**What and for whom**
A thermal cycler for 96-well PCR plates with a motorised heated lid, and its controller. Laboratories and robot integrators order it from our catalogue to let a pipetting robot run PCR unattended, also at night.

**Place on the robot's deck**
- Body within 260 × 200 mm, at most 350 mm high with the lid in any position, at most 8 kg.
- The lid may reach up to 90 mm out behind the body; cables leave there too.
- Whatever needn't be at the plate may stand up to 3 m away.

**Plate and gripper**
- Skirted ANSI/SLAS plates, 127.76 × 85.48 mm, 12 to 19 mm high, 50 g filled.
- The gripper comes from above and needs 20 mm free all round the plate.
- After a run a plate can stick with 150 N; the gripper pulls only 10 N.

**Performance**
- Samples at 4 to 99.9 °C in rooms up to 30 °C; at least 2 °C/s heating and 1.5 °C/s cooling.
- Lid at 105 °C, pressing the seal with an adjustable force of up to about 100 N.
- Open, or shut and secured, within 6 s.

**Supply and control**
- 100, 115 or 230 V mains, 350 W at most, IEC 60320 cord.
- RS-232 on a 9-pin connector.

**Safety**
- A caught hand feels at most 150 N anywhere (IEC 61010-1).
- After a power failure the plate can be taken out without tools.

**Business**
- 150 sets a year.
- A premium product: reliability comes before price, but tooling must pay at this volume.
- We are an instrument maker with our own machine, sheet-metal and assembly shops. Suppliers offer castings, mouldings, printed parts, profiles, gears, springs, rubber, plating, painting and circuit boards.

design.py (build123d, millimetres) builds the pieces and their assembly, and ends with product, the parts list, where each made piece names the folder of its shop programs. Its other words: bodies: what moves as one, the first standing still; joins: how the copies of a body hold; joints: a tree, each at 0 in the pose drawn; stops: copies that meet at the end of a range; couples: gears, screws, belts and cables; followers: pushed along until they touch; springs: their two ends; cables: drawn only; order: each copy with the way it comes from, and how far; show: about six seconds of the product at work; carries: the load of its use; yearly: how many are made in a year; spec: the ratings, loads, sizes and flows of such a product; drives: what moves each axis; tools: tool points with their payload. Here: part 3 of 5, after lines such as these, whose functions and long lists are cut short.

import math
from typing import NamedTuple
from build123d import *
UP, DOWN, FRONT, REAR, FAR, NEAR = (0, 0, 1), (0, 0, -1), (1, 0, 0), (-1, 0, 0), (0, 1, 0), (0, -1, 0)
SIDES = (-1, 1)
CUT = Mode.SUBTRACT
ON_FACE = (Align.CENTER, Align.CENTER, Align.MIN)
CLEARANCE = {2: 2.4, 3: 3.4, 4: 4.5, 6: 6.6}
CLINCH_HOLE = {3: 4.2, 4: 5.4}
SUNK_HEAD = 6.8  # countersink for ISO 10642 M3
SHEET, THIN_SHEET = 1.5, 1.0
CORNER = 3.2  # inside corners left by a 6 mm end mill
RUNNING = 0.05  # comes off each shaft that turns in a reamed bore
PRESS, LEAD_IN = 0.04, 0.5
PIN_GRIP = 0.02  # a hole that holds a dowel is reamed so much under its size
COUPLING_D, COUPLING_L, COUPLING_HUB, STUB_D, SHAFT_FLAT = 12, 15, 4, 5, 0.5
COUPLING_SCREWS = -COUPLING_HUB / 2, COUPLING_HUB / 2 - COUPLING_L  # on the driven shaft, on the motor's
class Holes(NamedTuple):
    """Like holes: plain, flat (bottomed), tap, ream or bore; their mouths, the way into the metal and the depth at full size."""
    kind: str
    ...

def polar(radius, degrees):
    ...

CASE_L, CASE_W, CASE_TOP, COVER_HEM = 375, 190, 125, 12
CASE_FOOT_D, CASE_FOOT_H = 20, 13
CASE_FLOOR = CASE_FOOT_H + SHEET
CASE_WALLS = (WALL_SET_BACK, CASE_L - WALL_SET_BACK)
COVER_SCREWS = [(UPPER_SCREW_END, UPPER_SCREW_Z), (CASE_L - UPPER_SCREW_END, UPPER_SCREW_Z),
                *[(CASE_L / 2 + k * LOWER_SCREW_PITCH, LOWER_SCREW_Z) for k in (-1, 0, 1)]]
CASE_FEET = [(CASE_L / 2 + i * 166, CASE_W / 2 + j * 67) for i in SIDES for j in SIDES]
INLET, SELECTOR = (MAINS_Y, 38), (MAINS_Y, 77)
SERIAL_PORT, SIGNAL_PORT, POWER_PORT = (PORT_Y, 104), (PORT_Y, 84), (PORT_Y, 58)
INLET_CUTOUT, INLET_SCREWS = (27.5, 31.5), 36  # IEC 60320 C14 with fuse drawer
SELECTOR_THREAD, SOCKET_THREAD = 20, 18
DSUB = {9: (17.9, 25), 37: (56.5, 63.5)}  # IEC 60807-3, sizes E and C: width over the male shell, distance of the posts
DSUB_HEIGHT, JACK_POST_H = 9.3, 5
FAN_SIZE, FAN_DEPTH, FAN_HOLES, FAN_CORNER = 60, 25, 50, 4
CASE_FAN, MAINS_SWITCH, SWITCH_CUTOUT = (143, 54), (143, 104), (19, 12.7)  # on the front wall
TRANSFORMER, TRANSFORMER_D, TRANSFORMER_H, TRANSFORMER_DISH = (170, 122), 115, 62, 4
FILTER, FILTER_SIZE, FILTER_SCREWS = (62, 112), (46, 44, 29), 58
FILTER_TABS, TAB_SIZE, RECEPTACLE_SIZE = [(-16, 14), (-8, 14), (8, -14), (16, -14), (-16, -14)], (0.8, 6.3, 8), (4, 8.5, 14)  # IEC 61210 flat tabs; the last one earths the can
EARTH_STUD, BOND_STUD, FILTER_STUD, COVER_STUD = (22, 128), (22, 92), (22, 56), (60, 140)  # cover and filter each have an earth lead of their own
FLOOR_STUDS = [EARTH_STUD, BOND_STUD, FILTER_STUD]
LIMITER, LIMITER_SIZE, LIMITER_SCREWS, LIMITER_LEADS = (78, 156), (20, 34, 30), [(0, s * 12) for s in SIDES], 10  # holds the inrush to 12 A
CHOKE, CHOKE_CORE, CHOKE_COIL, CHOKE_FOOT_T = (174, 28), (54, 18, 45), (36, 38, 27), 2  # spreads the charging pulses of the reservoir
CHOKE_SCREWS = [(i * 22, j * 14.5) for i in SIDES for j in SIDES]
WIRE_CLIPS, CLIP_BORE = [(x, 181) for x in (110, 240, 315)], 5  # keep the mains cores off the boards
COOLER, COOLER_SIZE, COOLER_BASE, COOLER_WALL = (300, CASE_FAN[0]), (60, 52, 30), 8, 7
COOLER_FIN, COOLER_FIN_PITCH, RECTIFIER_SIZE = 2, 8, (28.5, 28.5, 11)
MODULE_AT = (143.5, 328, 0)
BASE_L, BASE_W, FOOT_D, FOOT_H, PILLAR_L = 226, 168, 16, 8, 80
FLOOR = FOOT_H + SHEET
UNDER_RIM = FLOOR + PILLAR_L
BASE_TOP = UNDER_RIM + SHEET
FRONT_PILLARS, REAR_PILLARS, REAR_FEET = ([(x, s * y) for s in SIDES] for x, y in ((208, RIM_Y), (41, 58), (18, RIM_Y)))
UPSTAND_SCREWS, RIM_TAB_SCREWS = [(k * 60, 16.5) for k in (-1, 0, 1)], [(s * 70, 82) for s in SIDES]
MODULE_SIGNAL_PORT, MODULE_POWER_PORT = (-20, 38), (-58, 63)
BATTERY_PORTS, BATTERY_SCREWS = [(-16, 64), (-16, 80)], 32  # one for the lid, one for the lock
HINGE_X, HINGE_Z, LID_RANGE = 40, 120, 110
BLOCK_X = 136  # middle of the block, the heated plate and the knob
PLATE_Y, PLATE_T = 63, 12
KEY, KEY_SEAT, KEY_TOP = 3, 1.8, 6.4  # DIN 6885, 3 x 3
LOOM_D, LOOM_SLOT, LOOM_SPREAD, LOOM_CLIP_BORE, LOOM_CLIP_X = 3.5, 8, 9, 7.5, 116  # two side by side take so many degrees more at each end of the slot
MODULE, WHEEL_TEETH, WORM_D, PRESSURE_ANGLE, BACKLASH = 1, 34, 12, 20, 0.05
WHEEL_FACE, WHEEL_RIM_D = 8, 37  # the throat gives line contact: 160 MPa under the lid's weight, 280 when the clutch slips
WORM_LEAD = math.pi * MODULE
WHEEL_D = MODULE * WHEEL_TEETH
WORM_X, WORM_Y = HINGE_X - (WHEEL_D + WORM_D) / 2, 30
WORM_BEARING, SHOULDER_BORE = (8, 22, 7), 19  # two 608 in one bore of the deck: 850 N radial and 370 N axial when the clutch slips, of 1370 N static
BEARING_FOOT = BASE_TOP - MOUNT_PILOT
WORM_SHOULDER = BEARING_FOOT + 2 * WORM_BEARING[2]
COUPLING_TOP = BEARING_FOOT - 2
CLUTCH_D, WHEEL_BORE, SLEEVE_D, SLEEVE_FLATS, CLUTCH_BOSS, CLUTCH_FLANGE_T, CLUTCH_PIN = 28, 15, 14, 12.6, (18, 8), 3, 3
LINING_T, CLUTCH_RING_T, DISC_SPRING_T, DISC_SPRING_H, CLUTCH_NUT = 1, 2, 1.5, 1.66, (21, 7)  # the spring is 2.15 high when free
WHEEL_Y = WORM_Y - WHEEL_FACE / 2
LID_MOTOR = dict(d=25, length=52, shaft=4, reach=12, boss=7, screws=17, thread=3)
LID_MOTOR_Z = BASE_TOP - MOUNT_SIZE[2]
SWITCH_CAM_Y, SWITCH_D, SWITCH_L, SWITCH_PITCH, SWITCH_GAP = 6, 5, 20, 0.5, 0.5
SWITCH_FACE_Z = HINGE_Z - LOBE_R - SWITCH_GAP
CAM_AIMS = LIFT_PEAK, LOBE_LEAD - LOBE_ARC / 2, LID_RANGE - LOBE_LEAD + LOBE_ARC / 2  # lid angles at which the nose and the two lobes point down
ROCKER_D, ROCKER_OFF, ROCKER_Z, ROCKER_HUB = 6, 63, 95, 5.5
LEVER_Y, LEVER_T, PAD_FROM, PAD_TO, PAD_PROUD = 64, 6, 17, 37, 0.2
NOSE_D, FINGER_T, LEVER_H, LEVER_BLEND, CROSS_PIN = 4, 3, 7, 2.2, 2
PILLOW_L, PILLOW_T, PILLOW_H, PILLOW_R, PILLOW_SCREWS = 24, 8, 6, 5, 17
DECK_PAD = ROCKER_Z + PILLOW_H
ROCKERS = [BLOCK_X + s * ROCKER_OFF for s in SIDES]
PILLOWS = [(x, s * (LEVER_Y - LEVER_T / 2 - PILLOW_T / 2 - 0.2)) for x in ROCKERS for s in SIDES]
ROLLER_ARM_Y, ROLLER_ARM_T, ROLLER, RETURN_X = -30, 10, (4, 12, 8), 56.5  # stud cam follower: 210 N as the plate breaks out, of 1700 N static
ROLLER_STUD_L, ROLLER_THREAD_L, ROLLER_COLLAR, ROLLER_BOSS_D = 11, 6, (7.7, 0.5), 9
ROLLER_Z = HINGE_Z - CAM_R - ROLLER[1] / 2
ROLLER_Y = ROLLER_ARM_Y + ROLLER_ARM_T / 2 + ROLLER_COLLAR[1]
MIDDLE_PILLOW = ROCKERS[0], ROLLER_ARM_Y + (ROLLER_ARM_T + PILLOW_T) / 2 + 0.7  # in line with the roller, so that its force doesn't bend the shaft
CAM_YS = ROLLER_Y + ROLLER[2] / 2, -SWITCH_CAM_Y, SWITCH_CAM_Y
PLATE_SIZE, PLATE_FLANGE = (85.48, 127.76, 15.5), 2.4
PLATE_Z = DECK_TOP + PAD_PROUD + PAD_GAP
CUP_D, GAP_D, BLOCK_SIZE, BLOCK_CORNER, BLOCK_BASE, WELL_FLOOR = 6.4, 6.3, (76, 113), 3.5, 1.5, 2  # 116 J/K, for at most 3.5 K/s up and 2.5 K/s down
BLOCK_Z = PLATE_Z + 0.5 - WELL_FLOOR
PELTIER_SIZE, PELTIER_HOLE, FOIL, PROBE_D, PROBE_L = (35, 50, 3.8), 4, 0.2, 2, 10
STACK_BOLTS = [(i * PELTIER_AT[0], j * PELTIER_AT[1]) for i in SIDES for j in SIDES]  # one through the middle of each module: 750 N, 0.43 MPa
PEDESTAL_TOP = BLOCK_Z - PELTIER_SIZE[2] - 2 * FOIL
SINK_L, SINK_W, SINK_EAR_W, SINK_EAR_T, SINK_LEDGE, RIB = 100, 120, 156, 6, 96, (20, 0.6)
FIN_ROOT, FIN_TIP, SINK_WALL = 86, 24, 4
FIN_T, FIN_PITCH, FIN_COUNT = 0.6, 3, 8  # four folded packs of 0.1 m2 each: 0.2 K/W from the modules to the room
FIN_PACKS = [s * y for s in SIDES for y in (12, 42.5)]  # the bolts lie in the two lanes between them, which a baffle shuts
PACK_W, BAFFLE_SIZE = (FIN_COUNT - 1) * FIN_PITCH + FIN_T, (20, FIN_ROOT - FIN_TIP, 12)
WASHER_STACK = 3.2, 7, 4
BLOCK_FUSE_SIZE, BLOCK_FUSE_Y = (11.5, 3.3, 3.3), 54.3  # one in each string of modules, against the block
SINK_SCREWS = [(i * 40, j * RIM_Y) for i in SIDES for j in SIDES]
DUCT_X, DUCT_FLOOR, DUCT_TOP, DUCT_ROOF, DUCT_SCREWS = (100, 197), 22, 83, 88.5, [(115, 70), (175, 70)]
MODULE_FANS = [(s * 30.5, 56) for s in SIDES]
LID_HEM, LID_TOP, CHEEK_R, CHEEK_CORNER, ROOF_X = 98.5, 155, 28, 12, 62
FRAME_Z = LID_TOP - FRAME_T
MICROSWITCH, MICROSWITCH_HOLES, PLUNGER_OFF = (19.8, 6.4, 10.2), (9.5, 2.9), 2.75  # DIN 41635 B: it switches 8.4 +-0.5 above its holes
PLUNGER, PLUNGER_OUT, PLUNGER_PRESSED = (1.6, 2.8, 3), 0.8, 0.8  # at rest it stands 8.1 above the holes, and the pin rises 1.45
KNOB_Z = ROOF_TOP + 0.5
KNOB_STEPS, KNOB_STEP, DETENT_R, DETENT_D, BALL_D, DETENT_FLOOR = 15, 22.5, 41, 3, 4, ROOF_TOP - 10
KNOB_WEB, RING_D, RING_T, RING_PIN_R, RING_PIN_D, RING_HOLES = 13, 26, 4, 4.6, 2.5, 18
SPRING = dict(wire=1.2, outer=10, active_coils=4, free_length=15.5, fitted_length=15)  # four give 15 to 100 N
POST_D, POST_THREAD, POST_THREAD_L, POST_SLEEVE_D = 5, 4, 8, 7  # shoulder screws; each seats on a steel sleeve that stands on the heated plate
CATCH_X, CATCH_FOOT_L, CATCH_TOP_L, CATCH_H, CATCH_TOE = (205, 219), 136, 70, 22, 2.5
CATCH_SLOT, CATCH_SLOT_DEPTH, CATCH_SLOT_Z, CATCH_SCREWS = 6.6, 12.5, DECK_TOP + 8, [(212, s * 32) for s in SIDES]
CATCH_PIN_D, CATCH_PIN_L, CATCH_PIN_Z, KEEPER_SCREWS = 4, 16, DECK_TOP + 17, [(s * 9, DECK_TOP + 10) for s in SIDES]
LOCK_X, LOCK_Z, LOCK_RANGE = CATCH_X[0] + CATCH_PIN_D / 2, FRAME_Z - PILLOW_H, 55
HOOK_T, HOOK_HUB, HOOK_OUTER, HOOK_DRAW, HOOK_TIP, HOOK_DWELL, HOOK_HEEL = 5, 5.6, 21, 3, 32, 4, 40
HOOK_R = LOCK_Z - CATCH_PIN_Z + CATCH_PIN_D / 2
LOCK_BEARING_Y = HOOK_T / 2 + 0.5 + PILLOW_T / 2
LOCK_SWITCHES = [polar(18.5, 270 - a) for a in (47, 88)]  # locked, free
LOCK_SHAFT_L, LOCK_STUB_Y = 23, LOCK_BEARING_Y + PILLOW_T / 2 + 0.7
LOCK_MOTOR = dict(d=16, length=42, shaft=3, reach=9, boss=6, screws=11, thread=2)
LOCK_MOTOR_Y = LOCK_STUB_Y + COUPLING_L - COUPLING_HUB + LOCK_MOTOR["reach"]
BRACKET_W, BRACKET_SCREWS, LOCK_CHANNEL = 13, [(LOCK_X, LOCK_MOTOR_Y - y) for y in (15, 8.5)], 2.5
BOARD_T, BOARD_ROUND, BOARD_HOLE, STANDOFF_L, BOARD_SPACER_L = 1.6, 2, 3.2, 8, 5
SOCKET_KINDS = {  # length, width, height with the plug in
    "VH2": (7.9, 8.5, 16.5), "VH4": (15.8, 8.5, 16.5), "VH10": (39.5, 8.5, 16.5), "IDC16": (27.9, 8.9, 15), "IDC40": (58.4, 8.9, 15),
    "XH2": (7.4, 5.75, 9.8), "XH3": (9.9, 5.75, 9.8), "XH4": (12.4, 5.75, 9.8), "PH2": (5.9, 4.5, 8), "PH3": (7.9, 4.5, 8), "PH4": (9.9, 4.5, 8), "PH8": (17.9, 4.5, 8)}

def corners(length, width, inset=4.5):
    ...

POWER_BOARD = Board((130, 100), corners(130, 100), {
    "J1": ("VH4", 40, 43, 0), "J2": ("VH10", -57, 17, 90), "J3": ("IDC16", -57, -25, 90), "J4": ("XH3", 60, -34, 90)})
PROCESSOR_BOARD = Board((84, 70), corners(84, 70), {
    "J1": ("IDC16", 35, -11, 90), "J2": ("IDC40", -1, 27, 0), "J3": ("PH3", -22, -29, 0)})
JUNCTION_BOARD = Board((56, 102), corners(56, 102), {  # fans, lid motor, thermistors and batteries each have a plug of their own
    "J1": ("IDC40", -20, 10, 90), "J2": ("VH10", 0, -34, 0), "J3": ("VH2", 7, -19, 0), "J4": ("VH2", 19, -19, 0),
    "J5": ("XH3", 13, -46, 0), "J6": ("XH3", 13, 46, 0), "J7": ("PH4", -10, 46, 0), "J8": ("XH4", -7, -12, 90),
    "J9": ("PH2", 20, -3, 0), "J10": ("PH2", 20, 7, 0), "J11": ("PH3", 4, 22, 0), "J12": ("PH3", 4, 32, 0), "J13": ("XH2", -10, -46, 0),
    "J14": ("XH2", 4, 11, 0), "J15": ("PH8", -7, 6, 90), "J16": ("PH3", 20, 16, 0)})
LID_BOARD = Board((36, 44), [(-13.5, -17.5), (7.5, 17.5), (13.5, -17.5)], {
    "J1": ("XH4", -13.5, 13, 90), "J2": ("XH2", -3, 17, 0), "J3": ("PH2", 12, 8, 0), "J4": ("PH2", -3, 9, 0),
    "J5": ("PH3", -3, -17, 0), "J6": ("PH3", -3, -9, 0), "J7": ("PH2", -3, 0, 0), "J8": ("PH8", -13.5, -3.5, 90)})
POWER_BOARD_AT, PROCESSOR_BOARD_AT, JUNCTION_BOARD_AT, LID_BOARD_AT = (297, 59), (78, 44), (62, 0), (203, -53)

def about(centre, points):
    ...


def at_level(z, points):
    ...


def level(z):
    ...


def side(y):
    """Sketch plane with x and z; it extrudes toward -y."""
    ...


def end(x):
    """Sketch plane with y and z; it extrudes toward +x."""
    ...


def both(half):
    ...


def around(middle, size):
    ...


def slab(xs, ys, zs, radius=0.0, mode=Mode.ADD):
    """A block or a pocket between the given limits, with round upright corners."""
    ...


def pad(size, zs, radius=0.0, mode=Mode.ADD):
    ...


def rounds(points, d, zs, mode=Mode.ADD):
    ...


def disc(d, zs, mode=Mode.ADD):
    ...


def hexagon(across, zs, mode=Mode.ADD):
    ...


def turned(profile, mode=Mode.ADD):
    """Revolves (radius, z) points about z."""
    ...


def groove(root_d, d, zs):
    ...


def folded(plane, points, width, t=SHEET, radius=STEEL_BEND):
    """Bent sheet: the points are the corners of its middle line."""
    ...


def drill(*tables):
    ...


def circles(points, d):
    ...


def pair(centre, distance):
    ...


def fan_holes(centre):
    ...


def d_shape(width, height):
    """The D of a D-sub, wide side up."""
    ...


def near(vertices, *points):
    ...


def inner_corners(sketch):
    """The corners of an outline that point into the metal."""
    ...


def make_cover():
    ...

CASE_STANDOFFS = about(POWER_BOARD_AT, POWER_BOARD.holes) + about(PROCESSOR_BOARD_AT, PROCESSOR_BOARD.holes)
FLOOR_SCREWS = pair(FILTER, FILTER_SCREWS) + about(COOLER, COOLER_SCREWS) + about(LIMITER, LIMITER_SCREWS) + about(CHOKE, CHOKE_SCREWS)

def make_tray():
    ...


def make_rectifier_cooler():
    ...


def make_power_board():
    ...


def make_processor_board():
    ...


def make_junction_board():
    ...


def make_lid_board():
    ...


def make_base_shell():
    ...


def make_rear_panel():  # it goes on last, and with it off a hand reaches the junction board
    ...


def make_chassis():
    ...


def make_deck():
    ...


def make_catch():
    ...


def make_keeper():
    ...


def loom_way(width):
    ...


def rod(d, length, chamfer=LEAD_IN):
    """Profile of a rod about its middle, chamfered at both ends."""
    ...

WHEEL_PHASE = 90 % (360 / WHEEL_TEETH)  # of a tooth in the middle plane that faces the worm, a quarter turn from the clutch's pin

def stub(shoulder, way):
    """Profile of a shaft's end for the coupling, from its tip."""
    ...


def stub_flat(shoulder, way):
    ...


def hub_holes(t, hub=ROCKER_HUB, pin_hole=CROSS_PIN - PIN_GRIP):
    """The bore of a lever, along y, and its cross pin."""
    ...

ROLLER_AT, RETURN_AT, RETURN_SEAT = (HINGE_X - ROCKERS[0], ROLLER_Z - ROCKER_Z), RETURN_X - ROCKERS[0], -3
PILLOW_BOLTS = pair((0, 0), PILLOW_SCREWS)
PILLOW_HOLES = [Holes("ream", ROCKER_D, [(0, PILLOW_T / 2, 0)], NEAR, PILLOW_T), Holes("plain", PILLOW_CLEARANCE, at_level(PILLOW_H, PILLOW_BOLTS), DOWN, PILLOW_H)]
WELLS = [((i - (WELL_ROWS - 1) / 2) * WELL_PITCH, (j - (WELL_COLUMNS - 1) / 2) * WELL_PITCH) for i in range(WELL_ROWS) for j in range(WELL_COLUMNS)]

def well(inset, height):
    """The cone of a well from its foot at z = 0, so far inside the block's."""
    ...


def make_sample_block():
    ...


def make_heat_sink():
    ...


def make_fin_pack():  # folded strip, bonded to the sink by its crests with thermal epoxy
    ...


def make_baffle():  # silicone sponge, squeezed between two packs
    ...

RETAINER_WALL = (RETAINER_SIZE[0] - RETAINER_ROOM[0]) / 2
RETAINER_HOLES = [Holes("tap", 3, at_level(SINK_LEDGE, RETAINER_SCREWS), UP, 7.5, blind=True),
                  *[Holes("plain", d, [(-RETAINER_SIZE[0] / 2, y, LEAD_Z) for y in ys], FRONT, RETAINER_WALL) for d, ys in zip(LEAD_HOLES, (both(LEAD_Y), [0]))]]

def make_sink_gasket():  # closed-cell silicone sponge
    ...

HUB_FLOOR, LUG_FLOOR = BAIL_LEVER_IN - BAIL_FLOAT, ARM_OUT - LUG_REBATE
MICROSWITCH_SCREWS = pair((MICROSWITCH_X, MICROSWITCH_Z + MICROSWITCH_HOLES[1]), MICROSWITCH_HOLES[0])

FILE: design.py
# ---------------------------------------------------------------- Front lock
HOOK_HOLES = hub_holes(HOOK_T, HOOK_HUB, CROSS_PIN + 0.1)  # the ramp is hardened last, so the pin is tight in the shaft instead


def make_lock_hook():  # as locked: the ramp has drawn the lid down, and the dwell lies under the dowel
    throat = -4.5, -math.sqrt(HOOK_R ** 2 - 4.5 ** 2)
    dwell, heel = polar(HOOK_R, HOOK_DWELL - 90), polar(HOOK_OUTER, -90 - HOOK_HEEL)
    tip, back = polar(HOOK_R + HOOK_DRAW, HOOK_TIP - 90), polar(HOOK_OUTER - 0.8, HOOK_TIP - 93)
    with BuildPart() as hook:
        with BuildSketch(side(0)) as outline:
            with BuildLine():
                Polyline(heel, polar(HOOK_HUB, 156), (0, 0), (throat[0], 0), throat)
                ThreePointArc(throat, (0, -HOOK_R), dwell)
                TangentArc(dwell, tip, tangent=polar(1, HOOK_DWELL))
                Line(tip, back)
                ThreePointArc(back, (0, -HOOK_OUTER), heel)
            make_face()
            Circle(HOOK_HUB)
            fillet(near(outline.vertices(), heel) + inner_corners(outline.sketch_local), 1.8)
        extrude(amount=HOOK_T / 2, both=True)
        drill(*HOOK_HOLES)
    return hook.part


LOCK_SHAFT_R = (ROCKER_D - RUNNING) / 2
LOCK_SHAFT = [*stub(0, 1), (LOCK_SHAFT_R, 0), (LOCK_SHAFT_R, LEAD_IN - LOCK_SHAFT_L), (LOCK_SHAFT_R - LEAD_IN, -LOCK_SHAFT_L), (0, -LOCK_SHAFT_L)]
LOCK_SHAFT_HOLES = [Holes("ream", CROSS_PIN - PIN_GRIP, [(ROCKER_D / 2, 0, -LOCK_STUB_Y)], REAR, ROCKER_D)]


def make_lock_shaft():
    with BuildPart() as shaft:
        turned(LOCK_SHAFT)
        stub_flat(0, 1)
        drill(*LOCK_SHAFT_HOLES)
    return shaft.part

LOCK_PLATE_HOLES = [PILLOW_HOLES[0], Holes("tap", SWITCH_D, [(x, PILLOW_T / 2, z) for x, z in LOCK_SWITCHES], NEAR, PILLOW_T, pitch=SWITCH_PITCH),
                    Holes("tap", 3, at_level(PILLOW_H, PILLOW_BOLTS), DOWN, 7, blind=True)]


def make_lock_plate():  # the hook's second bearing, which also holds both end switches
    (x0, z0), (x1, z1) = LOCK_SWITCHES
    with BuildPart() as plate:
        with BuildSketch(side(0)) as outline:
            Polygon((x1 - 5, PILLOW_H), (x1 - 5, z1 - 4), (x0 - 4.5, z0 - 5), (x0 + 5, z0 - 5), (x0 + 5, -PILLOW_R), (PILLOW_L / 2, -PILLOW_R), (PILLOW_L / 2, PILLOW_H), align=None)
            fillet([v for v in outline.vertices() if v.Y < 0], CORNER)
        extrude(amount=PILLOW_T / 2, both=True)
        drill(*LOCK_PLATE_HOLES)
    return plate.part


LOCK_MOTOR_SCREWS = about((LOCK_X, LOCK_Z), [polar(s * LOCK_MOTOR["screws"] / 2, 45) for s in SIDES])


def make_lock_motor_bracket():
    t = SHEET / 2
    with BuildPart() as bracket:
        folded(end(LOCK_X - BRACKET_W / 2), [(BRACKET_SCREWS[0][1] - 4, LID_TOP + t), (LOCK_MOTOR_Y - t, LID_TOP + t), (LOCK_MOTOR_Y - t, LOCK_Z - 7)], BRACKET_W)
        with BuildSketch(side(LOCK_MOTOR_Y)):
            circles([(LOCK_X, LOCK_Z)], LOCK_MOTOR["boss"] + 0.2)
            circles(LOCK_MOTOR_SCREWS, 2.2)
            with Locations((LOCK_X, LOCK_Z)):  # the motor's shaft comes in from below
                Rectangle(LOCK_MOTOR["shaft"] + 0.3, LOCK_MOTOR["d"], align=(Align.CENTER, Align.MAX))
        extrude(amount=SHEET, mode=CUT)
        rounds(BRACKET_SCREWS, CLEARANCE[3], (LID_TOP, LID_TOP + SHEET), CUT)
    return bracket.part


# ---------------------------------------------------------------- Standard parts
SCREW_KEY = {2: 1.5, 3: 2.5, 4: 3}
STUD_FLANGE, TOOTH_WASHER, LUG_T = 0.8, (4.3, 8, 0.5), 0.8
NUTS = {2: (4, 1.6), 3: (5.5, 2.4), 4: (7, 3.2), 6: (10, 5.2)}
WASHERS = {2: (2.2, 5, 0.3), 3: (3.2, 7, 0.5), 4: (4.3, 9, 0.8), 5: (5.3, 10, 1), 6: (6.4, 12, 1.6)}


def shank(d, length):
    return [(0, -length), (0.38 * d, -length), (d / 2, 0.12 * d - length)]


def cap_screw(d, length):  # ISO 4762
    head = {2: 3.8, 3: 5.5, 4: 7}[d] / 2
    with BuildPart() as screw:
        turned([*shank(d, length), (d / 2, 0), (head, 0), (head, 0.9 * d), (head - 0.1 * d, d), (0, d)])
        hexagon(SCREW_KEY[d], (0.45 * d, d), CUT)
    return screw.part


def button_screw(d, length):  # ISO 7380
    head, high = 0.95 * d, 0.55 * d
    with BuildPart() as screw:
        with BuildSketch(Plane.XZ):
            with BuildLine():
                Polyline((0.45 * d, high), (0, high), *shank(d, length), (d / 2, 0), (head, 0), (head, 0.08 * d))
                RadiusArc((0.45 * d, high), (head, 0.08 * d), 0.9 * d)
            make_face()
        revolve(axis=Axis.Z)
        hexagon(SCREW_KEY[d] - 0.5, (0.2 * d, high), CUT)
    return screw.part


def sunk_screw(length):  # ISO 10642 M3
    with BuildPart() as screw:
        turned([*shank(3, length), (1.5, -1.86), (3.36, 0), (0, 0)])
        hexagon(2, (-1.2, 0), CUT)
    return screw.part


def set_screw(d, length):  # ISO 4026
    with BuildPart() as screw:
        turned([*shank(d, length), (d / 2, 0), (0, 0)])
        hexagon(d / 2, (-1.5, 0), CUT)
    return screw.part


BOLT_HEADS = {4: (7, 2.8), 6: (10, 4)}


def hex_bolt(d, length):  # ISO 4017
    across, high = BOLT_HEADS[d]
    with BuildPart() as bolt:
        turned([*shank(d, length), (d / 2, 0), (0, 0)])
        hexagon(across, (0, high))
    return bolt.part


def shoulder_screw(length):  # in the pattern of ISO 7379, origin under the head
    with BuildPart() as screw:
        turned([*shank(POST_THREAD, length + POST_THREAD_L), (POST_THREAD / 2, -length), ((POST_D - 0.03) / 2, -length), ((POST_D - 0.03) / 2, 0), (4.5, 0), (4.5, 4), (0, 4)])
        hexagon(2.5, (1.5, 4), CUT)
    return screw.part


def nut(d, across=None, high=None):
    across, high = (across, high) if across else NUTS[d]
    with BuildPart() as piece:
        hexagon(across, (0, high))
        disc(d, (0, high), CUT)
    return piece.part


def ring(bore, d, high):
    with BuildPart() as piece:
        disc(d, (0, high))
        disc(bore, (0, high), CUT)
    return piece.part


def dowel(d, length):  # ISO 2338 and ISO 8734
    with BuildPart() as pin:
        turned([(r, z + length / 2) for r, z in rod(d, length, 0.1 * d)])
    return pin.part


def clinch_nut(d):
    body, high = {3: (6.3, 1.5), 4: (7.9, 2)}[d]
    with BuildPart() as piece:
        disc(body, (0, high))
        disc(CLINCH_HOLE[d], (-0.9, 0))
        disc(d, (-0.9, high), CUT)
    return piece.part


def e_clip(groove_d, d, t):  # DIN 6799, open toward +x
    with BuildPart() as clip:
        disc(d, (0, t))
        disc(groove_d, (0, t), CUT)
        slab((0, d / 2), both(groove_d / 2 - 0.5), (0, t), mode=CUT)
    return clip.part


def disc_spring():  # DIN 2093 A 28, as fitted
    bore, rim = SLEEVE_D / 2 + 0.1, CLUTCH_D / 2
    with BuildPart() as spring:
        turned([(bore, DISC_SPRING_H - DISC_SPRING_T), (rim - 0.5, 0), (rim, 0), (rim, DISC_SPRING_T), (bore + 0.5, DISC_SPRING_H), (bore, DISC_SPRING_H)])
    return spring.part


def parallel_key(length):  # DIN 6885 B, along z, seat at x = 0
    with BuildPart() as key:
        slab((0, KEY), both(KEY / 2), both(length / 2))
    return key.part


def weld_stud():  # ISO 13918 PT
    with BuildPart() as stud:
        turned([(0, 0), (2.75, 0), (2.75, STUD_FLANGE), (2, STUD_FLANGE), (2, 10), (0, 10)])
    return stud.part


def wire_clip(bore):
    with BuildPart() as clip:
        pad((16, bore + 4), (0, 1), 1)
        pad((6, bore + 2), (0, bore + 2))
        drill(Holes("plain", bore, [(-3, 0, 1 + bore / 2)], FRONT, 6))
    return clip.part


def potting(d, leads, bead=0.3):
    """Silicone that has set round the leads in a hole of the retainer, with a bead at each mouth."""
    with BuildPart() as plug:
        disc(d, (0, RETAINER_WALL))
        for zs in ((-bead, 0), (RETAINER_WALL, RETAINER_WALL + bead)):
            disc(d + 1.5, zs)
        for y, z, size in leads:
            rounds([(y, z)], size, (-bead, RETAINER_WALL + bead), CUT)
    return plug.part


def pillar():
    with BuildPart() as spacer:
        hexagon(7, (0, PILLAR_L))
        disc(4, (PILLAR_L, PILLAR_L + 8))
        disc(4, (0, 10), CUT)
    return spacer.part


FOOT_WEB, FOOT_BORE, FOOT_BUSH_D, FOOT_BUSH_FLANGE = 3, 6.3, 6.5, (8.8, 0.8)
FOOT_SEAT = FOOT_WEB + FOOT_BUSH_FLANGE[1]


def foot(d, high):
    bore = FOOT_BORE / 2
    with BuildPart() as rubber:
        turned([(bore, 0), (d / 2, 0), (d / 2 - 0.5, 1 - high), (d / 2 - 1.5, -high), (4.5, -high), (4.5, -FOOT_WEB), (bore, -FOOT_WEB)])
    return rubber.part


def foot_bush():  # the screw seats on it, not on the rubber
    with BuildPart() as sleeve:
        disc(FOOT_BUSH_D, (-FOOT_WEB, 0))
        disc(FOOT_BUSH_FLANGE[0], (-FOOT_SEAT, -FOOT_WEB))
        disc(4.3, (-FOOT_SEAT, 0), CUT)
    return sleeve.part


# ---------------------------------------------------------------- Bought units; on a panel, z = 0 is its outer face
def gearmotor(motor):
    with BuildPart() as case:
        disc(motor["d"], (-0.4 * motor["length"], 0))
        disc(motor["d"] - 0.6, (-motor["length"], 0))
        disc(motor["boss"] - RUNNING, (0, SHEET))
        disc(motor["shaft"] + RUNNING, (-8, SHEET), CUT)
        rounds([(0, s * motor["screws"] / 2) for s in SIDES], motor["thread"], (-4, 0), CUT)
    return case.part


def motor_shaft(motor):
    with BuildPart() as shaft:
        disc(motor["shaft"], (-8, motor["reach"]))
        slab((motor["shaft"] / 2 - SHAFT_FLAT, motor["shaft"]), both(motor["shaft"]), (3, motor["reach"]), mode=CUT)
    return shaft.part


def oldham_coupling(motor):
    with BuildPart() as coupling:
        disc(COUPLING_D - 0.6, (-COUPLING_L, 0))
        for bore, z in zip((STUB_D, motor["shaft"] + 0.02), COUPLING_SCREWS):
            disc(COUPLING_D, around(z, COUPLING_HUB))
            disc(bore, around(z, COUPLING_HUB + 1), CUT)
            drill(Holes("tap", 3, [(COUPLING_D / 2, 0, z)], REAR, COUPLING_D / 2))
    return coupling.part


def wheel_gap(z):
    """The gap on +x that the worm's thread rolls out of the wheel, so far from its middle plane."""
    r, big_r, lean, rise = WORM_D / 2, WHEEL_D / 2, math.tan(math.radians(PRESSURE_ANGLE)), WORM_LEAD / math.tau

    def flank(s, x):  # x: from the worm's axis
        rho = math.hypot(x, z)
        along = s * (WORM_LEAD / 4 + BACKLASH - (rho - r) * lean) + rise * math.atan2(z, x)
        contact = (x - r) / (s * lean * x / rho + rise * z / rho ** 2)
        return math.hypot(big_r + r - x, contact), math.degrees(math.atan2(contact, big_r + r - x) - (contact - along) / big_r)

    floor, flanks = math.sqrt((r + 1.2 * MODULE) ** 2 - z ** 2), []
    for s in SIDES:
        points = [flank(s, floor - 0.02 * k) for k in range(150)]
        inner, outer = big_r + r - floor, WHEEL_RIM_D / 2 + 0.3
        flanks.append([polar(at, min(points, key=lambda p: abs(p[0] - at))[1]) for at in (inner, (inner + outer) / 2, outer)])
    with BuildSketch(level(z), mode=Mode.PRIVATE) as gap:
        with BuildLine():
            for points in flanks:
                ThreePointArc(*points)
            for k in (0, 2):
                Line(flanks[0][k], flanks[1][k])
        make_face()
    return gap.sketch


def worm_wheel():  # throated; DIN 3975, ZA flanks
    reach = WHEEL_FACE / 2 + 0.1
    with BuildPart(mode=Mode.PRIVATE) as gap:
        loft([wheel_gap(reach * k / 2) for k in range(-2, 3)])
    with BuildPart() as wheel:
        disc(WHEEL_RIM_D, (0, WHEEL_FACE))
        disc(WHEEL_BORE, (0, WHEEL_FACE), CUT)
        with Locations((0, 0, WHEEL_FACE / 2)):
            Torus((WHEEL_D + WORM_D) / 2, WORM_D / 2 - MODULE, mode=CUT)
            with PolarLocations(0, WHEEL_TEETH, WHEEL_PHASE + 180 / WHEEL_TEETH):
                add(gap.part, mode=CUT)
    return wheel.part


def cam_follower():  # z = 0 on the face that it is screwed against
    (stud, d, width), (collar_d, collar_t) = ROLLER, ROLLER_COLLAR
    with BuildPart() as follower:
        turned([*shank(stud, ROLLER_STUD_L), (stud / 2, 0), (0, 0)])
        disc(collar_d, (0, width + 2 * collar_t))
        disc(d, (collar_t, collar_t + width))
        hexagon(2.5, (width - 2, width + 2 * collar_t), CUT)
    return follower.part


def fan_frame():
    with BuildPart() as frame:
        pad((FAN_SIZE, FAN_SIZE), (0, FAN_DEPTH), FAN_CORNER)
        disc(FAN_SIZE - 3, (0, FAN_DEPTH), CUT)
        rounds(fan_holes((0, 0)), CLEARANCE[3], (0, FAN_DEPTH), CUT)
        for size in ((FAN_SIZE - 2, 3), (3, FAN_SIZE - 2)):
            pad(size, (0, 2.5))
        disc(26, (0, 2.5))
        disc(8, (0, 18))
    return frame.part


def fan_rotor():
    with BuildPart() as rotor:
        with Locations((0, 0, 13)):
            with PolarLocations(19, 7):
                Box(19, 20, 1, rotation=(50, 0, 0))
        disc(FAN_SIZE - 5, (3, FAN_DEPTH - 1), Mode.INTERSECT)
        disc(26, (2.6, FAN_DEPTH - 1))
        disc(8.1, (0, 18.1), CUT)
    return rotor.part


INLET_FLANGE, INLET_MOUTH_Y = 3, -5


def c13_outline(play):
    """IEC 60320 C13 and C14."""
    w, h = 11.5 + play, 7.8 + play
    with BuildSketch(mode=Mode.PRIVATE) as outline:
        Polygon(*about((0, INLET_MOUTH_Y), [(-w, h), (-w, 4.5 - h), (4.5 - w, -h), (w - 4.5, -h), (w, 4.5 - h), (w, h)]), align=None)
    return outline.sketch


C14_PINS = about((0, INLET_MOUTH_Y), [(-7, 2), (7, 2), (0, -2)])


def mains_inlet():
    with BuildPart() as inlet:
        with BuildSketch() as flange:
            Polygon((-23, 0), (-14.5, -17), (14.5, -17), (23, 0), (14.5, 17), (-14.5, 17), align=None)
            fillet(flange.vertices(), 4)
        extrude(amount=INLET_FLANGE)
        pad([v - 0.4 for v in INLET_CUTOUT], (-20, 0), 2)
        extrude(level(INLET_FLANGE) * c13_outline(0.3), -17, mode=CUT)
        for x, y in C14_PINS:
            slab(around(x, 2), around(y, 4), (-15, 0))
        slab(both(11), (4.5, 15), (INLET_FLANGE - 1, INLET_FLANGE), mode=CUT)
        slab(both(10), (5, 14.5), (0, INLET_FLANGE + 0.5), 1)
        drill(Holes("plain", CLEARANCE[3], at_level(INLET_FLANGE, pair((0, 0), INLET_SCREWS)), DOWN, INLET_FLANGE, sink=SUNK_HEAD))
    return inlet.part


MAINS_PLUG_L = 55


def mains_plug():
    with BuildPart() as plug:
        extrude(level(INLET_FLANGE + 0.6) * c13_outline(0), -17.6)
        for z, size in ((INLET_FLANGE + 0.6, (25, 17)), (MAINS_PLUG_L - 18, (17, 14))):
            with BuildSketch(level(z)):
                with Locations((0, INLET_MOUTH_Y)):
                    RectangleRounded(*size, 3)
        loft()
        rounds([(0, INLET_MOUTH_Y)], 10, (10, MAINS_PLUG_L))
        for x, y in C14_PINS:
            slab(around(x, 2 - PRESS), around(y, 4 - PRESS), (-15, 0.5), mode=CUT)
    return plug.part


def voltage_selector():
    with BuildPart() as selector:
        turned([(0, -24), (SELECTOR_THREAD / 2, -24), (SELECTOR_THREAD / 2, 0), (12.5, 0), (12.5, 2), (11.5, 3), (9, 3), (9, 2), (8.5, 2), (8.5, 3.5), (0, 3.5)])
        disc(12, (3.5, 4))
        pad((9, 1.8), (1.5, 4), mode=CUT)
        with BuildSketch(level(3)):  # the pointer that the voltage is read by
            with Locations((0, 10.4)):
                RegularPolygon(1.2, 3, rotation=-90)
        extrude(amount=-0.3, mode=CUT)
    return selector.part


def mains_switch():
    with BuildPart() as switch:
        pad(SWITCH_CUTOUT, (-11, 0))
        pad((21, 15), (0, 2))
        pad((7.8, 4.8), (-17.1, -11))
        with BuildSketch(side(0)):
            Polygon((-8.3, 2), (8.3, 2), (8.3, 5.1), (-8.3, 3.1), align=None)
        extrude(amount=5, both=True)
    return switch.part


def contact_places(pins):
    upper = (pins + 1) // 2
    return [((k - (n - 1) / 2) * 2.77, y) for n, y in ((upper, 1.42), (upper - 1, -1.42)) for k in range(n)]


DSUB_FLANGE, DSUB_BACK = (-SHEET - 4, -SHEET), -14


def dsub(pins, male):
    (width, posts), face = DSUB[pins], JACK_POST_H - 0.5
    with BuildPart() as port:
        pad((posts + 5.9, 12.5), DSUB_FLANGE, 1)
        extrude(level(DSUB_BACK) * d_shape(width, DSUB_HEIGHT), DSUB_FLANGE[0] - DSUB_BACK)
        inner = d_shape(width - 1.4, DSUB_HEIGHT - 1.3)
        extrude(level(-SHEET) * (d_shape(width, DSUB_HEIGHT) if male else inner), face + SHEET)
        if male:
            extrude(level(face) * inner, -5.5, mode=CUT)
        rounds(contact_places(pins), 1, (-1, face - 0.5 * male), Mode.ADD if male else CUT)
        rounds(pair((0, 0), posts), 3, DSUB_FLANGE, CUT)
    return port.part


def jack_post():
    with BuildPart() as post:
        hexagon(5, (0, JACK_POST_H))
        disc(3, (-5, 0))
        disc(3, (0.7, JACK_POST_H), CUT)
    return post.part


HOOD_L, HOOD_T, SLEEVE_END = 47, 16, 70


def signal_plug():
    (width, posts), face = DSUB[37], JACK_POST_H
    with BuildPart() as hood:
        with BuildSketch(side(0)) as outline:
            half = [(posts / 2 + 4, face), (posts / 2 + 4, 17), (posts / 2 - 3, 17), (posts / 2 - 7, HOOD_L)]
            Polygon(*half, *[(-x, z) for x, z in half[::-1]], align=None)
        extrude(amount=HOOD_T / 2, both=True)
        chamfer(hood.edges().group_by(Axis.Y)[0] + hood.edges().group_by(Axis.Y)[-1], 1)
        with BuildSketch(side(0)):  # the seam between its two shells
            Rectangle(2 * posts, HOOD_L, align=(Align.CENTER, Align.MIN))
            add(offset(outline.sketch_local, -0.4, kind=Kind.INTERSECTION, mode=Mode.PRIVATE), mode=CUT)
        extrude(amount=0.2, both=True, mode=CUT)
        for s in SIDES:  # a dish for the fingers in each shell
            with BuildSketch(side(s * HOOD_T / 2)):
                with Locations((0, 31)):
                    Ellipse(15, 7)
            extrude(amount=0.4, both=True, mode=CUT)
        extrude(level(face) * d_shape(width, DSUB_HEIGHT), 0.3 - face)
        extrude(level(face - 0.4) * d_shape(width - 1.2, DSUB_HEIGHT - 1.1), -face, mode=CUT)
        for d, zs in ((3, (1.3, face + 1)), (4, (face, HOOD_L - 4)), (6, (HOOD_L - 4, HOOD_L + 3))):  # thumb screws
            rounds(pair((0, 0), posts), d, zs)
    return hood.part


SOCKET_FLANGE, SOCKET_BORE, SOCKET_BACK, ROUND_PLUG_L, ROUND_SLEEVE_END = 2.5, 14, -24, 45, 83
# three sprung fingers of the plug latch in a groove of the socket, and a pull on its grip draws them in
LATCH_Z, LATCH_T, LATCH_BARB, LATCH_ARC, LATCH_SLIT = (-8.5, -7), 0.3, 0.4, 24, 4


def power_socket():
    with BuildPart() as socket:
        turned([(0, SOCKET_BACK), (SOCKET_THREAD / 2, SOCKET_BACK), (SOCKET_THREAD / 2, 0), (12, 0), (12, 1), (10, SOCKET_FLANGE), (SOCKET_BORE / 2, SOCKET_FLANGE),
                (SOCKET_BORE / 2, -10), (5.8, -10), (5.8, -2), (0, -2)])
        groove(SOCKET_BORE, SOCKET_BORE / 2 + LATCH_BARB + 0.1, (LATCH_Z[0] - 0.3, LATCH_Z[1] + 0.1))
        rounds([polar(4.2, 45 * k + 22.5) for k in range(8)] + pair((0, 0), 3), 1.3, (-9, -2), CUT)
    return socket.part


def power_plug():
    grip = [p for z in (20, 23, 26, 29) for p in ((9, z), (8.4, z), (8.4, z + 0.8), (9, z + 0.8))]
    r, (tip, barb) = (SOCKET_BORE - RUNNING) / 2, LATCH_Z
    floor = r - LATCH_T - LATCH_BARB - 0.1
    room = [(floor, tip - 0.4), (r + 1, tip - 0.4), (r + 1, SOCKET_FLANGE), (floor, SOCKET_FLANGE)]
    finger = [(r - LATCH_T, tip), (r, tip), (r + LATCH_BARB, barb - 0.3), (r + LATCH_BARB, barb), (r, barb), (r, SOCKET_FLANGE), (r - LATCH_T, SOCKET_FLANGE)]
    with BuildPart() as plug:
        turned([(0, -1.8), (5.9, -1.8), (5.9, -9.8), (r, -9.8), (r, SOCKET_FLANGE), (9, SOCKET_FLANGE), *grip,
                (9, 32), (7.5, 34), (7.5, ROUND_PLUG_L), (0, ROUND_PLUG_L)])
        for profile, arc, mode in ((room, LATCH_ARC + 2 * LATCH_SLIT, CUT), (finger, LATCH_ARC, Mode.ADD)):
            with BuildSketch(*[Plane.XZ.rotated((0, 0, 120 * k - arc / 2)) for k in range(3)]):
                Polygon(*profile, align=None)
            revolve(axis=Axis.Z, revolution_arc=arc, mode=mode)
        with Locations((0, 0, 24)):  # lengthwise grooves make the grip a chequer
            with PolarLocations(9, 16):
                Box(1, 0.8, 14, mode=CUT)
    return plug.part


def battery_contacts():
    with BuildPart() as clip:
        with BuildSketch(level(-SHEET)):
            SlotOverall(BATTERY_SCREWS + 8, 14)
        extrude(amount=-4)
        rounds(pair((0, 0), 12.7), 8, (-SHEET, 1))  # IEC 60086 6LR61; it is held against them either way round
        rounds(pair((0, 0), BATTERY_SCREWS), 3, (-SHEET - 4, 0), CUT)
    return clip.part


def transformer():
    with BuildPart() as toroid:
        disc(TRANSFORMER_D, (0, TRANSFORMER_H))
        fillet(toroid.edges().filter_by(GeomType.CIRCLE), 12)
        disc(40, (TRANSFORMER_H - TRANSFORMER_DISH, TRANSFORMER_H), CUT)
        disc(CLEARANCE[6], (0, TRANSFORMER_H), CUT)
    return toroid.part


def line_filter():
    with BuildPart() as can:
        pad(FILTER_SIZE, (0, FILTER_SIZE[2]), 3)
        pad((FILTER_SCREWS + 9, 14), (0, 1), 4)
        rounds(pair((0, 0), FILTER_SCREWS), CLEARANCE[3], (0, 1), CUT)
        with Locations(*at_level(FILTER_SIZE[2], FILTER_TABS)):
            Box(*TAB_SIZE, align=ON_FACE)
    return can.part


def inrush_limiter():
    with BuildPart() as holder:
        pad(LIMITER_SIZE, (0, LIMITER_SIZE[2]), 2)
        rounds(LIMITER_SCREWS, 3, (0, 8), CUT)
    return holder.part


def choke():
    with BuildPart() as piece:
        pad((CHOKE_CORE[0], CHOKE_COIL[1]), (0, CHOKE_FOOT_T), 2)
        pad(CHOKE_CORE, (0, CHOKE_CORE[2]))
        pad(CHOKE_COIL, around(CHOKE_CORE[2] / 2, CHOKE_COIL[2]), 6)
        rounds(CHOKE_SCREWS, 3, (0, CHOKE_FOOT_T), CUT)
    return piece.part


def receptacle():
    with BuildPart() as sleeve:
        pad(RECEPTACLE_SIZE, (0, RECEPTACLE_SIZE[2]), 1)
        pad([v - PRESS for v in TAB_SIZE], (0, TAB_SIZE[2] + 0.5), mode=CUT)
    return sleeve.part


def loom_grommet():
    with BuildPart() as strip:
        with BuildSketch(side(0)):
            add(loom_way(LOOM_SLOT))
            add(loom_way(LOOM_SLOT - 1), mode=CUT)
        extrude(amount=PLATE_T)
    return strip.part


def rectifier():
    with BuildPart() as bridge:
        pad(RECTIFIER_SIZE, (0, RECTIFIER_SIZE[2]), 2)
        for x, y in corners(18, 18, 0):
            slab(around(x, 0.8), around(y, 6.3), (0, RECTIFIER_SIZE[2] + 11))
        disc(5, (0, RECTIFIER_SIZE[2]), CUT)
    return bridge.part


def earth_lug():
    with BuildPart() as lug:
        disc(8, (0, LUG_T))
        slab((0, 9), both(2), (0, LUG_T))
        slab((8, 16), both(2.5), (0, 4.5))
        disc(4.3, (0, 1), CUT)
    return lug.part


def brick(size, radius=0.0):
    with BuildPart() as piece:
        pad(size, (0, size[2]), radius)
    return piece.part


def peltier_layer(t):
    """A module with its middle hole, or its foil."""
    with BuildPart() as layer:
        pad(PELTIER_SIZE, (0, t))
        disc(PELTIER_HOLE, (0, t), CUT)
    return layer.part


def microswitch():
    (length, width, high), (distance, z) = MICROSWITCH, MICROSWITCH_HOLES
    with BuildPart() as switch:
        pad((length, width), (0, high))
        slab(around(PLUNGER_OFF, PLUNGER[0] + 0.1), both(PLUNGER[1] / 2 + 0.05), (high - PLUNGER[2], high), mode=CUT)
        drill(Holes("plain", CLEARANCE[2], [(x, width / 2, z) for x in both(distance / 2)], NEAR, width))
    return switch.part


def plunger():
    top = MICROSWITCH[2] + PLUNGER_OUT
    with BuildPart() as pin:
        slab(around(PLUNGER_OFF, PLUNGER[0]), both(PLUNGER[1] / 2), (top - PLUNGER[2], top))
    return pin.part


def plug_socket(kind):
    """A keyed board socket with its plug."""
    length, width, high = SOCKET_KINDS[kind]
    with BuildPart() as socket:
        pad((length, width), (0, 0.7 * high))
        pad((length - 1, width - 1.2), (0, high))
        slab(both(1.2), (0, width / 2), (0, high))
    return socket.part


def round_bar(d, zs):
    with BuildPart() as piece:
        disc(d, zs)
    return piece.part


def ball():
    with BuildPart() as piece:
        Sphere(BALL_D / 2)
    return piece.part


def pcr_plate():
    (length, width, high), wall, tip = PLATE_SIZE, 0.8, BLOCK_Z + WELL_FLOOR - PLATE_Z
    with BuildPart() as plate:
        pad((length, width), (0, PLATE_FLANGE), 3.2)
        pad((length - 2, width - 2), (0, high), 2.5)
        pad((length - 2 - 2 * wall, width - 2 - 2 * wall), (0, high - wall), 1.7, CUT)
        for inset, mode in ((0.03, Mode.ADD), (0.35, CUT)):
            with Locations(*at_level(tip + inset, WELLS)):
                add(well(inset, high - tip - inset), mode=mode)
    return plate.part


# ---------------------------------------------------------------- Assembly
def on(point, way, x_dir=None):
    """A place whose z points along way."""
    return Plane(point, x_dir=x_dir, z_dir=way).location


def heads(holes):
    """Places of the screws that pass through these holes."""
    return [on(p, [-v for v in holes.way]) for p in holes.at]


def wall(x, way, point, out=0.0):
    """A place on an upright panel that faces along x, with its y upward."""
    return on((x + way[0] * out, *point), way, (0, way[0], 0))


def along_y(x, y, z, degrees=90.0):
    """A place whose z runs along +y and whose x points so many degrees up from the front."""
    u, w = polar(1, degrees)
    return on((x, y, z), FAR, (u, 0, w))


M = Location(MODULE_AT)
STACK = M * Pos(BLOCK_X, 0, 0)
CASE_REAR, CASE_FRONT = CASE_WALLS
BOARD_PLACES = {"power": (POWER_BOARD, Pos(*POWER_BOARD_AT, CASE_FOOT_H + STANDOFF_L)),
                "processor": (PROCESSOR_BOARD, Pos(*PROCESSOR_BOARD_AT, CASE_FOOT_H + STANDOFF_L)),
                "junction": (JUNCTION_BOARD, M * Pos(*JUNCTION_BOARD_AT, FOOT_H + STANDOFF_L)),
                "lid": (LID_BOARD, M * Pos(*LID_BOARD_AT, FRAME_Z - BOARD_SPACER_L) * Rot(180, 0, 0))}
SOCKETS = {(name, ref): (kind, place * Pos(x, y, BOARD_T) * Rot(0, 0, turn))
           for name, (board, place) in BOARD_PLACES.items() for ref, (kind, x, y, turn) in board.sockets.items()}
SIGNAL_PORTS = [wall(CASE_REAR, REAR, SIGNAL_PORT), M * wall(0, REAR, MODULE_SIGNAL_PORT)]
POWER_PORTS = [wall(CASE_REAR, REAR, POWER_PORT), M * wall(0, REAR, MODULE_POWER_PORT)]
FANS = [wall(CASE_FRONT, FRONT, CASE_FAN, -SHEET - FAN_DEPTH), *[M * wall(DUCT_X[1], FRONT, p) for p in MODULE_FANS]]
LOCK_AIM = -90 - LOCK_RANGE


def sockets(kind):
    piece = plug_socket(kind)
    return [place * piece for k, place in SOCKETS.values() if k == kind]


def copies(piece, places, frame=Location()):
    return [frame * (p if isinstance(p, Location) else Pos(*p)) * piece for p in places]


if __name__ == "__main__":
    inlet, selector, serial = (wall(CASE_REAR, REAR, p) for p in (INLET, SELECTOR, SERIAL_PORT))
    batteries = [M * wall(0, REAR, port) for port in BATTERY_PORTS]
    earths = [*[Pos(*p, CASE_FLOOR) * Rot(0, 0, turn) for p, turn in zip(FLOOR_STUDS, (60, 90, 90))], on((*COVER_STUD, CASE_TOP - SHEET - STUD_FLANGE), DOWN, REAR)]
    feet = [*[Pos(x, y, CASE_FOOT_H) for x, y in CASE_FEET], *[M * Pos(x, y, FOOT_H) for x, y in REAR_FEET + FRONT_PILLARS]]
    foot_screws = [p * on((0, 0, -FOOT_SEAT), DOWN) for p in feet]
    bolt_heads = at_level(FIN_ROOT - WASHER_STACK[2], STACK_BOLTS)
    side_leads, middle_leads = ([STACK * on(p, FRONT, FAR) for p in holes.at] for holes in RETAINER_HOLES[1:])
    cooler_top, filter_screws = CASE_FLOOR + COOLER_SIZE[2], pair(FILTER, FILTER_SCREWS)
    transformer_top = CASE_FLOOR + TRANSFORMER_H - TRANSFORMER_DISH
    fan_screws = [[fan * Pos(x, y, 0) for x, y in fan_holes((0, 0))] for fan in FANS]
    worm_axis, shaft = M * Pos(WORM_X, WORM_Y, 0), M * along_y(HINGE_X, 0, HINGE_Z)
    wheel, mount, coupling = shaft * Pos(0, 0, WHEEL_Y), worm_axis * Pos(0, 0, LID_MOTOR_Z), worm_axis * Pos(0, 0, COUPLING_TOP)
    bearings = [worm_axis * Pos(0, 0, z) for z in (WORM_SHOULDER - WORM_BEARING[2], BEARING_FOOT)]
    cams = [M * along_y(HINGE_X, y, HINGE_Z, -90 - lid) for y, lid in zip(CAM_YS, CAM_AIMS)]
    rear_rocker, front_rocker = (M * Pos(x, 0, ROCKER_Z) for x in ROCKERS)

    levers = [(0, s * LEVER_Y, 0) for s in SIDES]
    roller = M * on((HINGE_X, ROLLER_Y - ROLLER_COLLAR[1], ROLLER_Z), FAR)
    return_seat = ROCKER_Z + RETURN_SEAT - SPRING["fitted_length"]
    lock = M * Pos(LOCK_X, 0, LOCK_Z)
    hook, lock_shaft = lock * Rot(0, LOCK_RANGE, 0), M * along_y(LOCK_X, LOCK_STUB_Y, LOCK_Z, LOCK_AIM)
    pillows = [*[M * Pos(x, y, ROCKER_Z) for x, y in PILLOWS], lock * Pos(0, LOCK_BEARING_Y, 0), M * Pos(*MIDDLE_PILLOW, ROCKER_Z)]
    knob, ring_top = STACK * Pos(0, 0, KNOB_Z), KNOB_WEB + RING_T
    end_switches = [  # each with the length that stands in front of its nut
        *[(M * Pos(HINGE_X, s * SWITCH_CAM_Y, BASE_TOP), SWITCH_FACE_Z - BASE_TOP) for s in SIDES],
        *[(lock * on((x, -LOCK_BEARING_Y - PILLOW_T / 2, z), FAR), PILLOW_T - 0.1) for x, z in LOCK_SWITCHES]]
    switch_clamps = [M * on((x, s * LUG_FLOOR, z), (0, s, 0)) for s in SIDES for x, z in MICROSWITCH_SCREWS]
    under = Rot(180, 0, 0)
    set_screws = [place * on((bore / 2 - SHAFT_FLAT + 4, 0, z), FRONT) for place, motor in ((coupling, LID_MOTOR), (lock_shaft * under, LOCK_MOTOR))
                  for bore, z in zip((STUB_D, motor["shaft"]), COUPLING_SCREWS)]
    assembly = Compound(children=[
        make_tray(),  # Tray-1
        make_cover(),  # Cover-1
        *copies(clinch_nut(3), [on((x, y, z), way) for y, way in ((2 * SHEET, FAR), (CASE_W - 2 * SHEET, NEAR)) for x, z in COVER_SCREWS]),  # Cover nut
        *copies(button_screw(3, 6), [on((x, y, z), way) for y, way in ((0, NEAR), (CASE_W, FAR)) for x, z in COVER_SCREWS]),  # Cover screw
        *copies(clinch_nut(4), [*at_level(CASE_FLOOR, CASE_FEET), *[M * Pos(x, y, FLOOR) for x, y in REAR_FEET]]),  # Foot nut
        *copies(foot(CASE_FOOT_D, CASE_FOOT_H), at_level(CASE_FOOT_H, CASE_FEET)),  # Controller foot
        *copies(foot(FOOT_D, FOOT_H), at_level(FOOT_H, REAR_FEET + FRONT_PILLARS), M),  # Module foot
        *copies(foot_bush(), feet),  # Foot bush
        *copies(button_screw(4, 8), foot_screws[:6]),  # Foot screw
        *copies(ring(3, CLINCH_HOLE[3], STANDOFF_L), [*at_level(CASE_FOOT_H, CASE_STANDOFFS), *[M * Pos(x, y, FOOT_H) for x, y in about(JUNCTION_BOARD_AT, JUNCTION_BOARD.holes)]]),  # Standoff
        *copies(round_bar(4, (0, 12)), at_level(CASE_FOOT_H, FLOOR_STUDS)),  # Earth stud
        on((*COVER_STUD, CASE_TOP - SHEET), DOWN) * weld_stud(),  # Cover stud-1
        *copies(ring(*TOOTH_WASHER), [*earths[:3], earths[3] * Pos(0, 0, LUG_T)]),  # Tooth washer
        *copies(earth_lug(), [*[p * Pos(0, 0, TOOTH_WASHER[2]) for p in earths[:3]], earths[3]]),  # Earth lug
        *copies(nut(4), [p * Pos(0, 0, TOOTH_WASHER[2] + LUG_T) for p in earths]),  # Earth nut
        *copies(wire_clip(CLIP_BORE), at_level(CASE_FLOOR, WIRE_CLIPS)),  # Wire clip
        inlet * mains_inlet(),  # Mains inlet-1
        *copies(sunk_screw(10), at_level(INLET_FLANGE, pair((0, 0), INLET_SCREWS)), inlet),  # Inlet screw
        *copies(nut(3), [Pos(x, y, -SHEET) * under * Rot(0, 0, 30) for x, y in pair((0, 0), INLET_SCREWS)], inlet),  # Inlet nut
        inlet * mains_plug(),  # Mains plug-1
        selector * voltage_selector(),  # Voltage selector-1
        selector * Pos(0, 0, -SHEET) * under * nut(SELECTOR_THREAD, 24, 3),  # Selector nut-1
        wall(CASE_FRONT, FRONT, MAINS_SWITCH) * mains_switch(),  # Mains switch-1
        serial * dsub(9, True),  # Serial port-1
        *copies(dsub(37, False), SIGNAL_PORTS),  # Signal port
        *copies(jack_post(), [port * Pos(x, y, 0) for port, pins in ((serial, 9), *[(p, 37) for p in SIGNAL_PORTS]) for x, y in pair((0, 0), DSUB[pins][1])]),  # Jack post
        *copies(signal_plug(), SIGNAL_PORTS),  # Signal plug
        *copies(round_bar(14, (HOOD_L, SLEEVE_END)), SIGNAL_PORTS),  # Signal sleeve
        *copies(power_socket(), POWER_PORTS),  # Power socket
        *copies(nut(SOCKET_THREAD, 22, 3), [p * Pos(0, 0, -SHEET) * under for p in POWER_PORTS]),  # Socket nut
        *copies(power_plug(), POWER_PORTS),  # Power plug
        *copies(round_bar(13, (ROUND_PLUG_L, ROUND_SLEEVE_END)), POWER_PORTS),  # Power sleeve
        Pos(*FILTER, CASE_FLOOR) * line_filter(),  # Line filter-1
        *copies(receptacle(), at_level(CASE_FLOOR + FILTER_SIZE[2], about(FILTER, FILTER_TABS))),  # Receptacle
        *copies(button_screw(3, 8), [on((x, y, CASE_FOOT_H), DOWN) for x, y in FLOOR_SCREWS]),  # Floor screw
        *copies(nut(3), [Pos(x, y, CASE_FLOOR + 1) * Rot(0, 0, 30) for x, y in filter_screws]),  # Filter nut
        Pos(*LIMITER, CASE_FLOOR) * inrush_limiter(),  # Inrush limiter-1
        Pos(*CHOKE, CASE_FLOOR) * choke(),  # Choke-1
        Pos(*TRANSFORMER, CASE_FLOOR) * transformer(),  # Transformer-1
        on((*TRANSFORMER, CASE_FOOT_H), DOWN) * hex_bolt(6, 70),  # Transformer bolt-1
        Pos(*TRANSFORMER, transformer_top) * ring(*WASHERS[6]),  # Transformer washer-1
        Pos(*TRANSFORMER, transformer_top + WASHERS[6][2]) * nut(6),  # Transformer nut-1
        Pos(*COOLER, CASE_FLOOR) * make_rectifier_cooler(),  # Rectifier cooler-1
        Pos(*COOLER, cooler_top) * rectifier(),  # Rectifier-1
        Pos(*COOLER, cooler_top + RECTIFIER_SIZE[2]) * cap_screw(4, 20),  # Rectifier screw-1
        *copies(fan_frame(), FANS),  # Fan frame
        *copies(fan_rotor(), FANS),  # Fan rotor
        *copies(button_screw(3, 30), [p * Pos(0, 0, FAN_DEPTH + SHEET * (k == 0)) for k, places in enumerate(fan_screws) for p in places]),  # Fan screw
        *copies(nut(3), [p * Pos(0, 0, -THIN_SHEET * (k > 0)) * under for k, places in enumerate(fan_screws) for p in places]),  # Fan nut
        BOARD_PLACES["power"][1] * make_power_board(),  # Power board-1
        BOARD_PLACES["processor"][1] * make_processor_board(),  # Processor board-1
        BOARD_PLACES["junction"][1] * make_junction_board(),  # Junction board-1
        BOARD_PLACES["lid"][1] * make_lid_board(),  # Lid board-1
        *copies(button_screw(3, 6), [place * Pos(x, y, BOARD_T) for board, place in list(BOARD_PLACES.values())[:3] for x, y in board.holes]),  # Board screw
        *copies(ring(3.2, 6, BOARD_SPACER_L), at_level(-BOARD_SPACER_L, LID_BOARD.holes), BOARD_PLACES["lid"][1]),  # Board spacer
        *copies(button_screw(3, 12), at_level(BOARD_T, LID_BOARD.holes), BOARD_PLACES["lid"][1]),  # Lid board screw
        *sockets("VH2"),  # Connector VH2
        *sockets("VH4"),  # Connector VH4
        *sockets("VH10"),  # Connector VH10
        *sockets("IDC16"),  # Connector IDC16
        *sockets("IDC40"),  # Connector IDC40
        *sockets("PH2"),  # Connector PH2
        *sockets("PH3"),  # Connector PH3
        *sockets("PH4"),  # Connector PH4
        *sockets("PH8"),  # Connector PH8
        *sockets("XH2"),  # Connector XH2
        *sockets("XH3"),  # Connector XH3
        *sockets("XH4"),  # Connector XH4
        M * make_chassis(),  # Chassis-1
        M * make_rear_panel(),  # Rear panel-1
        *copies(clinch_nut(3), [on((2 * SHEET, y, z), FRONT) for y, z in UPSTAND_SCREWS + RIM_TAB_SCREWS], M),  # Panel nut
        *copies(button_screw(3, 6), [on((0, y, z), REAR) for y, z in UPSTAND_SCREWS + RIM_TAB_SCREWS], M),  # Panel screw
        *copies(battery_contacts(), batteries),  # Battery contacts
        *copies(button_screw(3, 5), [port * Pos(x, y, 0) for port in batteries for x, y in pair((0, 0), BATTERY_SCREWS)]),  # Contact screw
        *copies(pillar(), at_level(FLOOR, FRONT_PILLARS + REAR_PILLARS), M),  # Pillar
        *copies(button_screw(4, 10), [*[M * on((x, y, FOOT_H), DOWN) for x, y in REAR_PILLARS], *foot_screws[6:]]),  # Chassis screw
        M * make_base_shell(),  # Base shell-1
        M * make_deck(),  # Deck-1
        M * make_catch(),  # Catch-1
        M * on((LOCK_X, -CATCH_PIN_L / 2, CATCH_PIN_Z), FAR) * dowel(CATCH_PIN_D, CATCH_PIN_L),  # Catch pin-1
        M * make_keeper(),  # Keeper-1
        *copies(button_screw(3, 6), [on((CATCH_X[0] - SHEET, y, z), REAR) for y, z in KEEPER_SCREWS], M),  # Keeper screw
        *copies(cap_screw(4, 16), [on((x, y, DECK_PAD), DOWN) for x, y in CATCH_SCREWS], M),  # Catch screw
        STACK * make_heat_sink(),  # Heat sink-1
        *copies(make_fin_pack(), [Pos(SINK_L / 2, y - (PACK_W - FIN_T) / 2, FIN_TIP) * Rot(0, 0, 90) for y in FIN_PACKS], STACK),  # Fin pack
        *copies(make_baffle(), [on((0, s * sum(FIN_PACKS[2:]) / 2 - BAFFLE_SIZE[2] / 2, (FIN_ROOT + FIN_TIP) / 2), FAR, FRONT) for s in SIDES], STACK),  # Baffle
        *copies(cap_screw(4, 16), [on((x, y, UNDER_RIM - SINK_EAR_T), DOWN) for x, y in SINK_SCREWS], STACK),  # Sink screw
        STACK * Pos(0, 0, SINK_LEDGE) * make_sink_gasket(),  # Sink gasket-1
        *copies(peltier_layer(FOIL), at_level(PEDESTAL_TOP, STACK_BOLTS) + at_level(BLOCK_Z - FOIL, STACK_BOLTS), STACK),  # Graphite foil
        *copies(peltier_layer(PELTIER_SIZE[2]), at_level(PEDESTAL_TOP + FOIL, STACK_BOLTS), STACK),  # Peltier module
        STACK * Pos(0, 0, BLOCK_Z) * make_sample_block(),  # Sample block-1
        STACK * Pos(0, 0, BLOCK_Z) * under * brick((PROBE_L, PROBE_D, PROBE_D)),  # Block thermistor-1
        *copies(brick(BLOCK_FUSE_SIZE), [Pos(0, s * BLOCK_FUSE_Y, BLOCK_Z) * under for s in SIDES], STACK),  # Block fuse
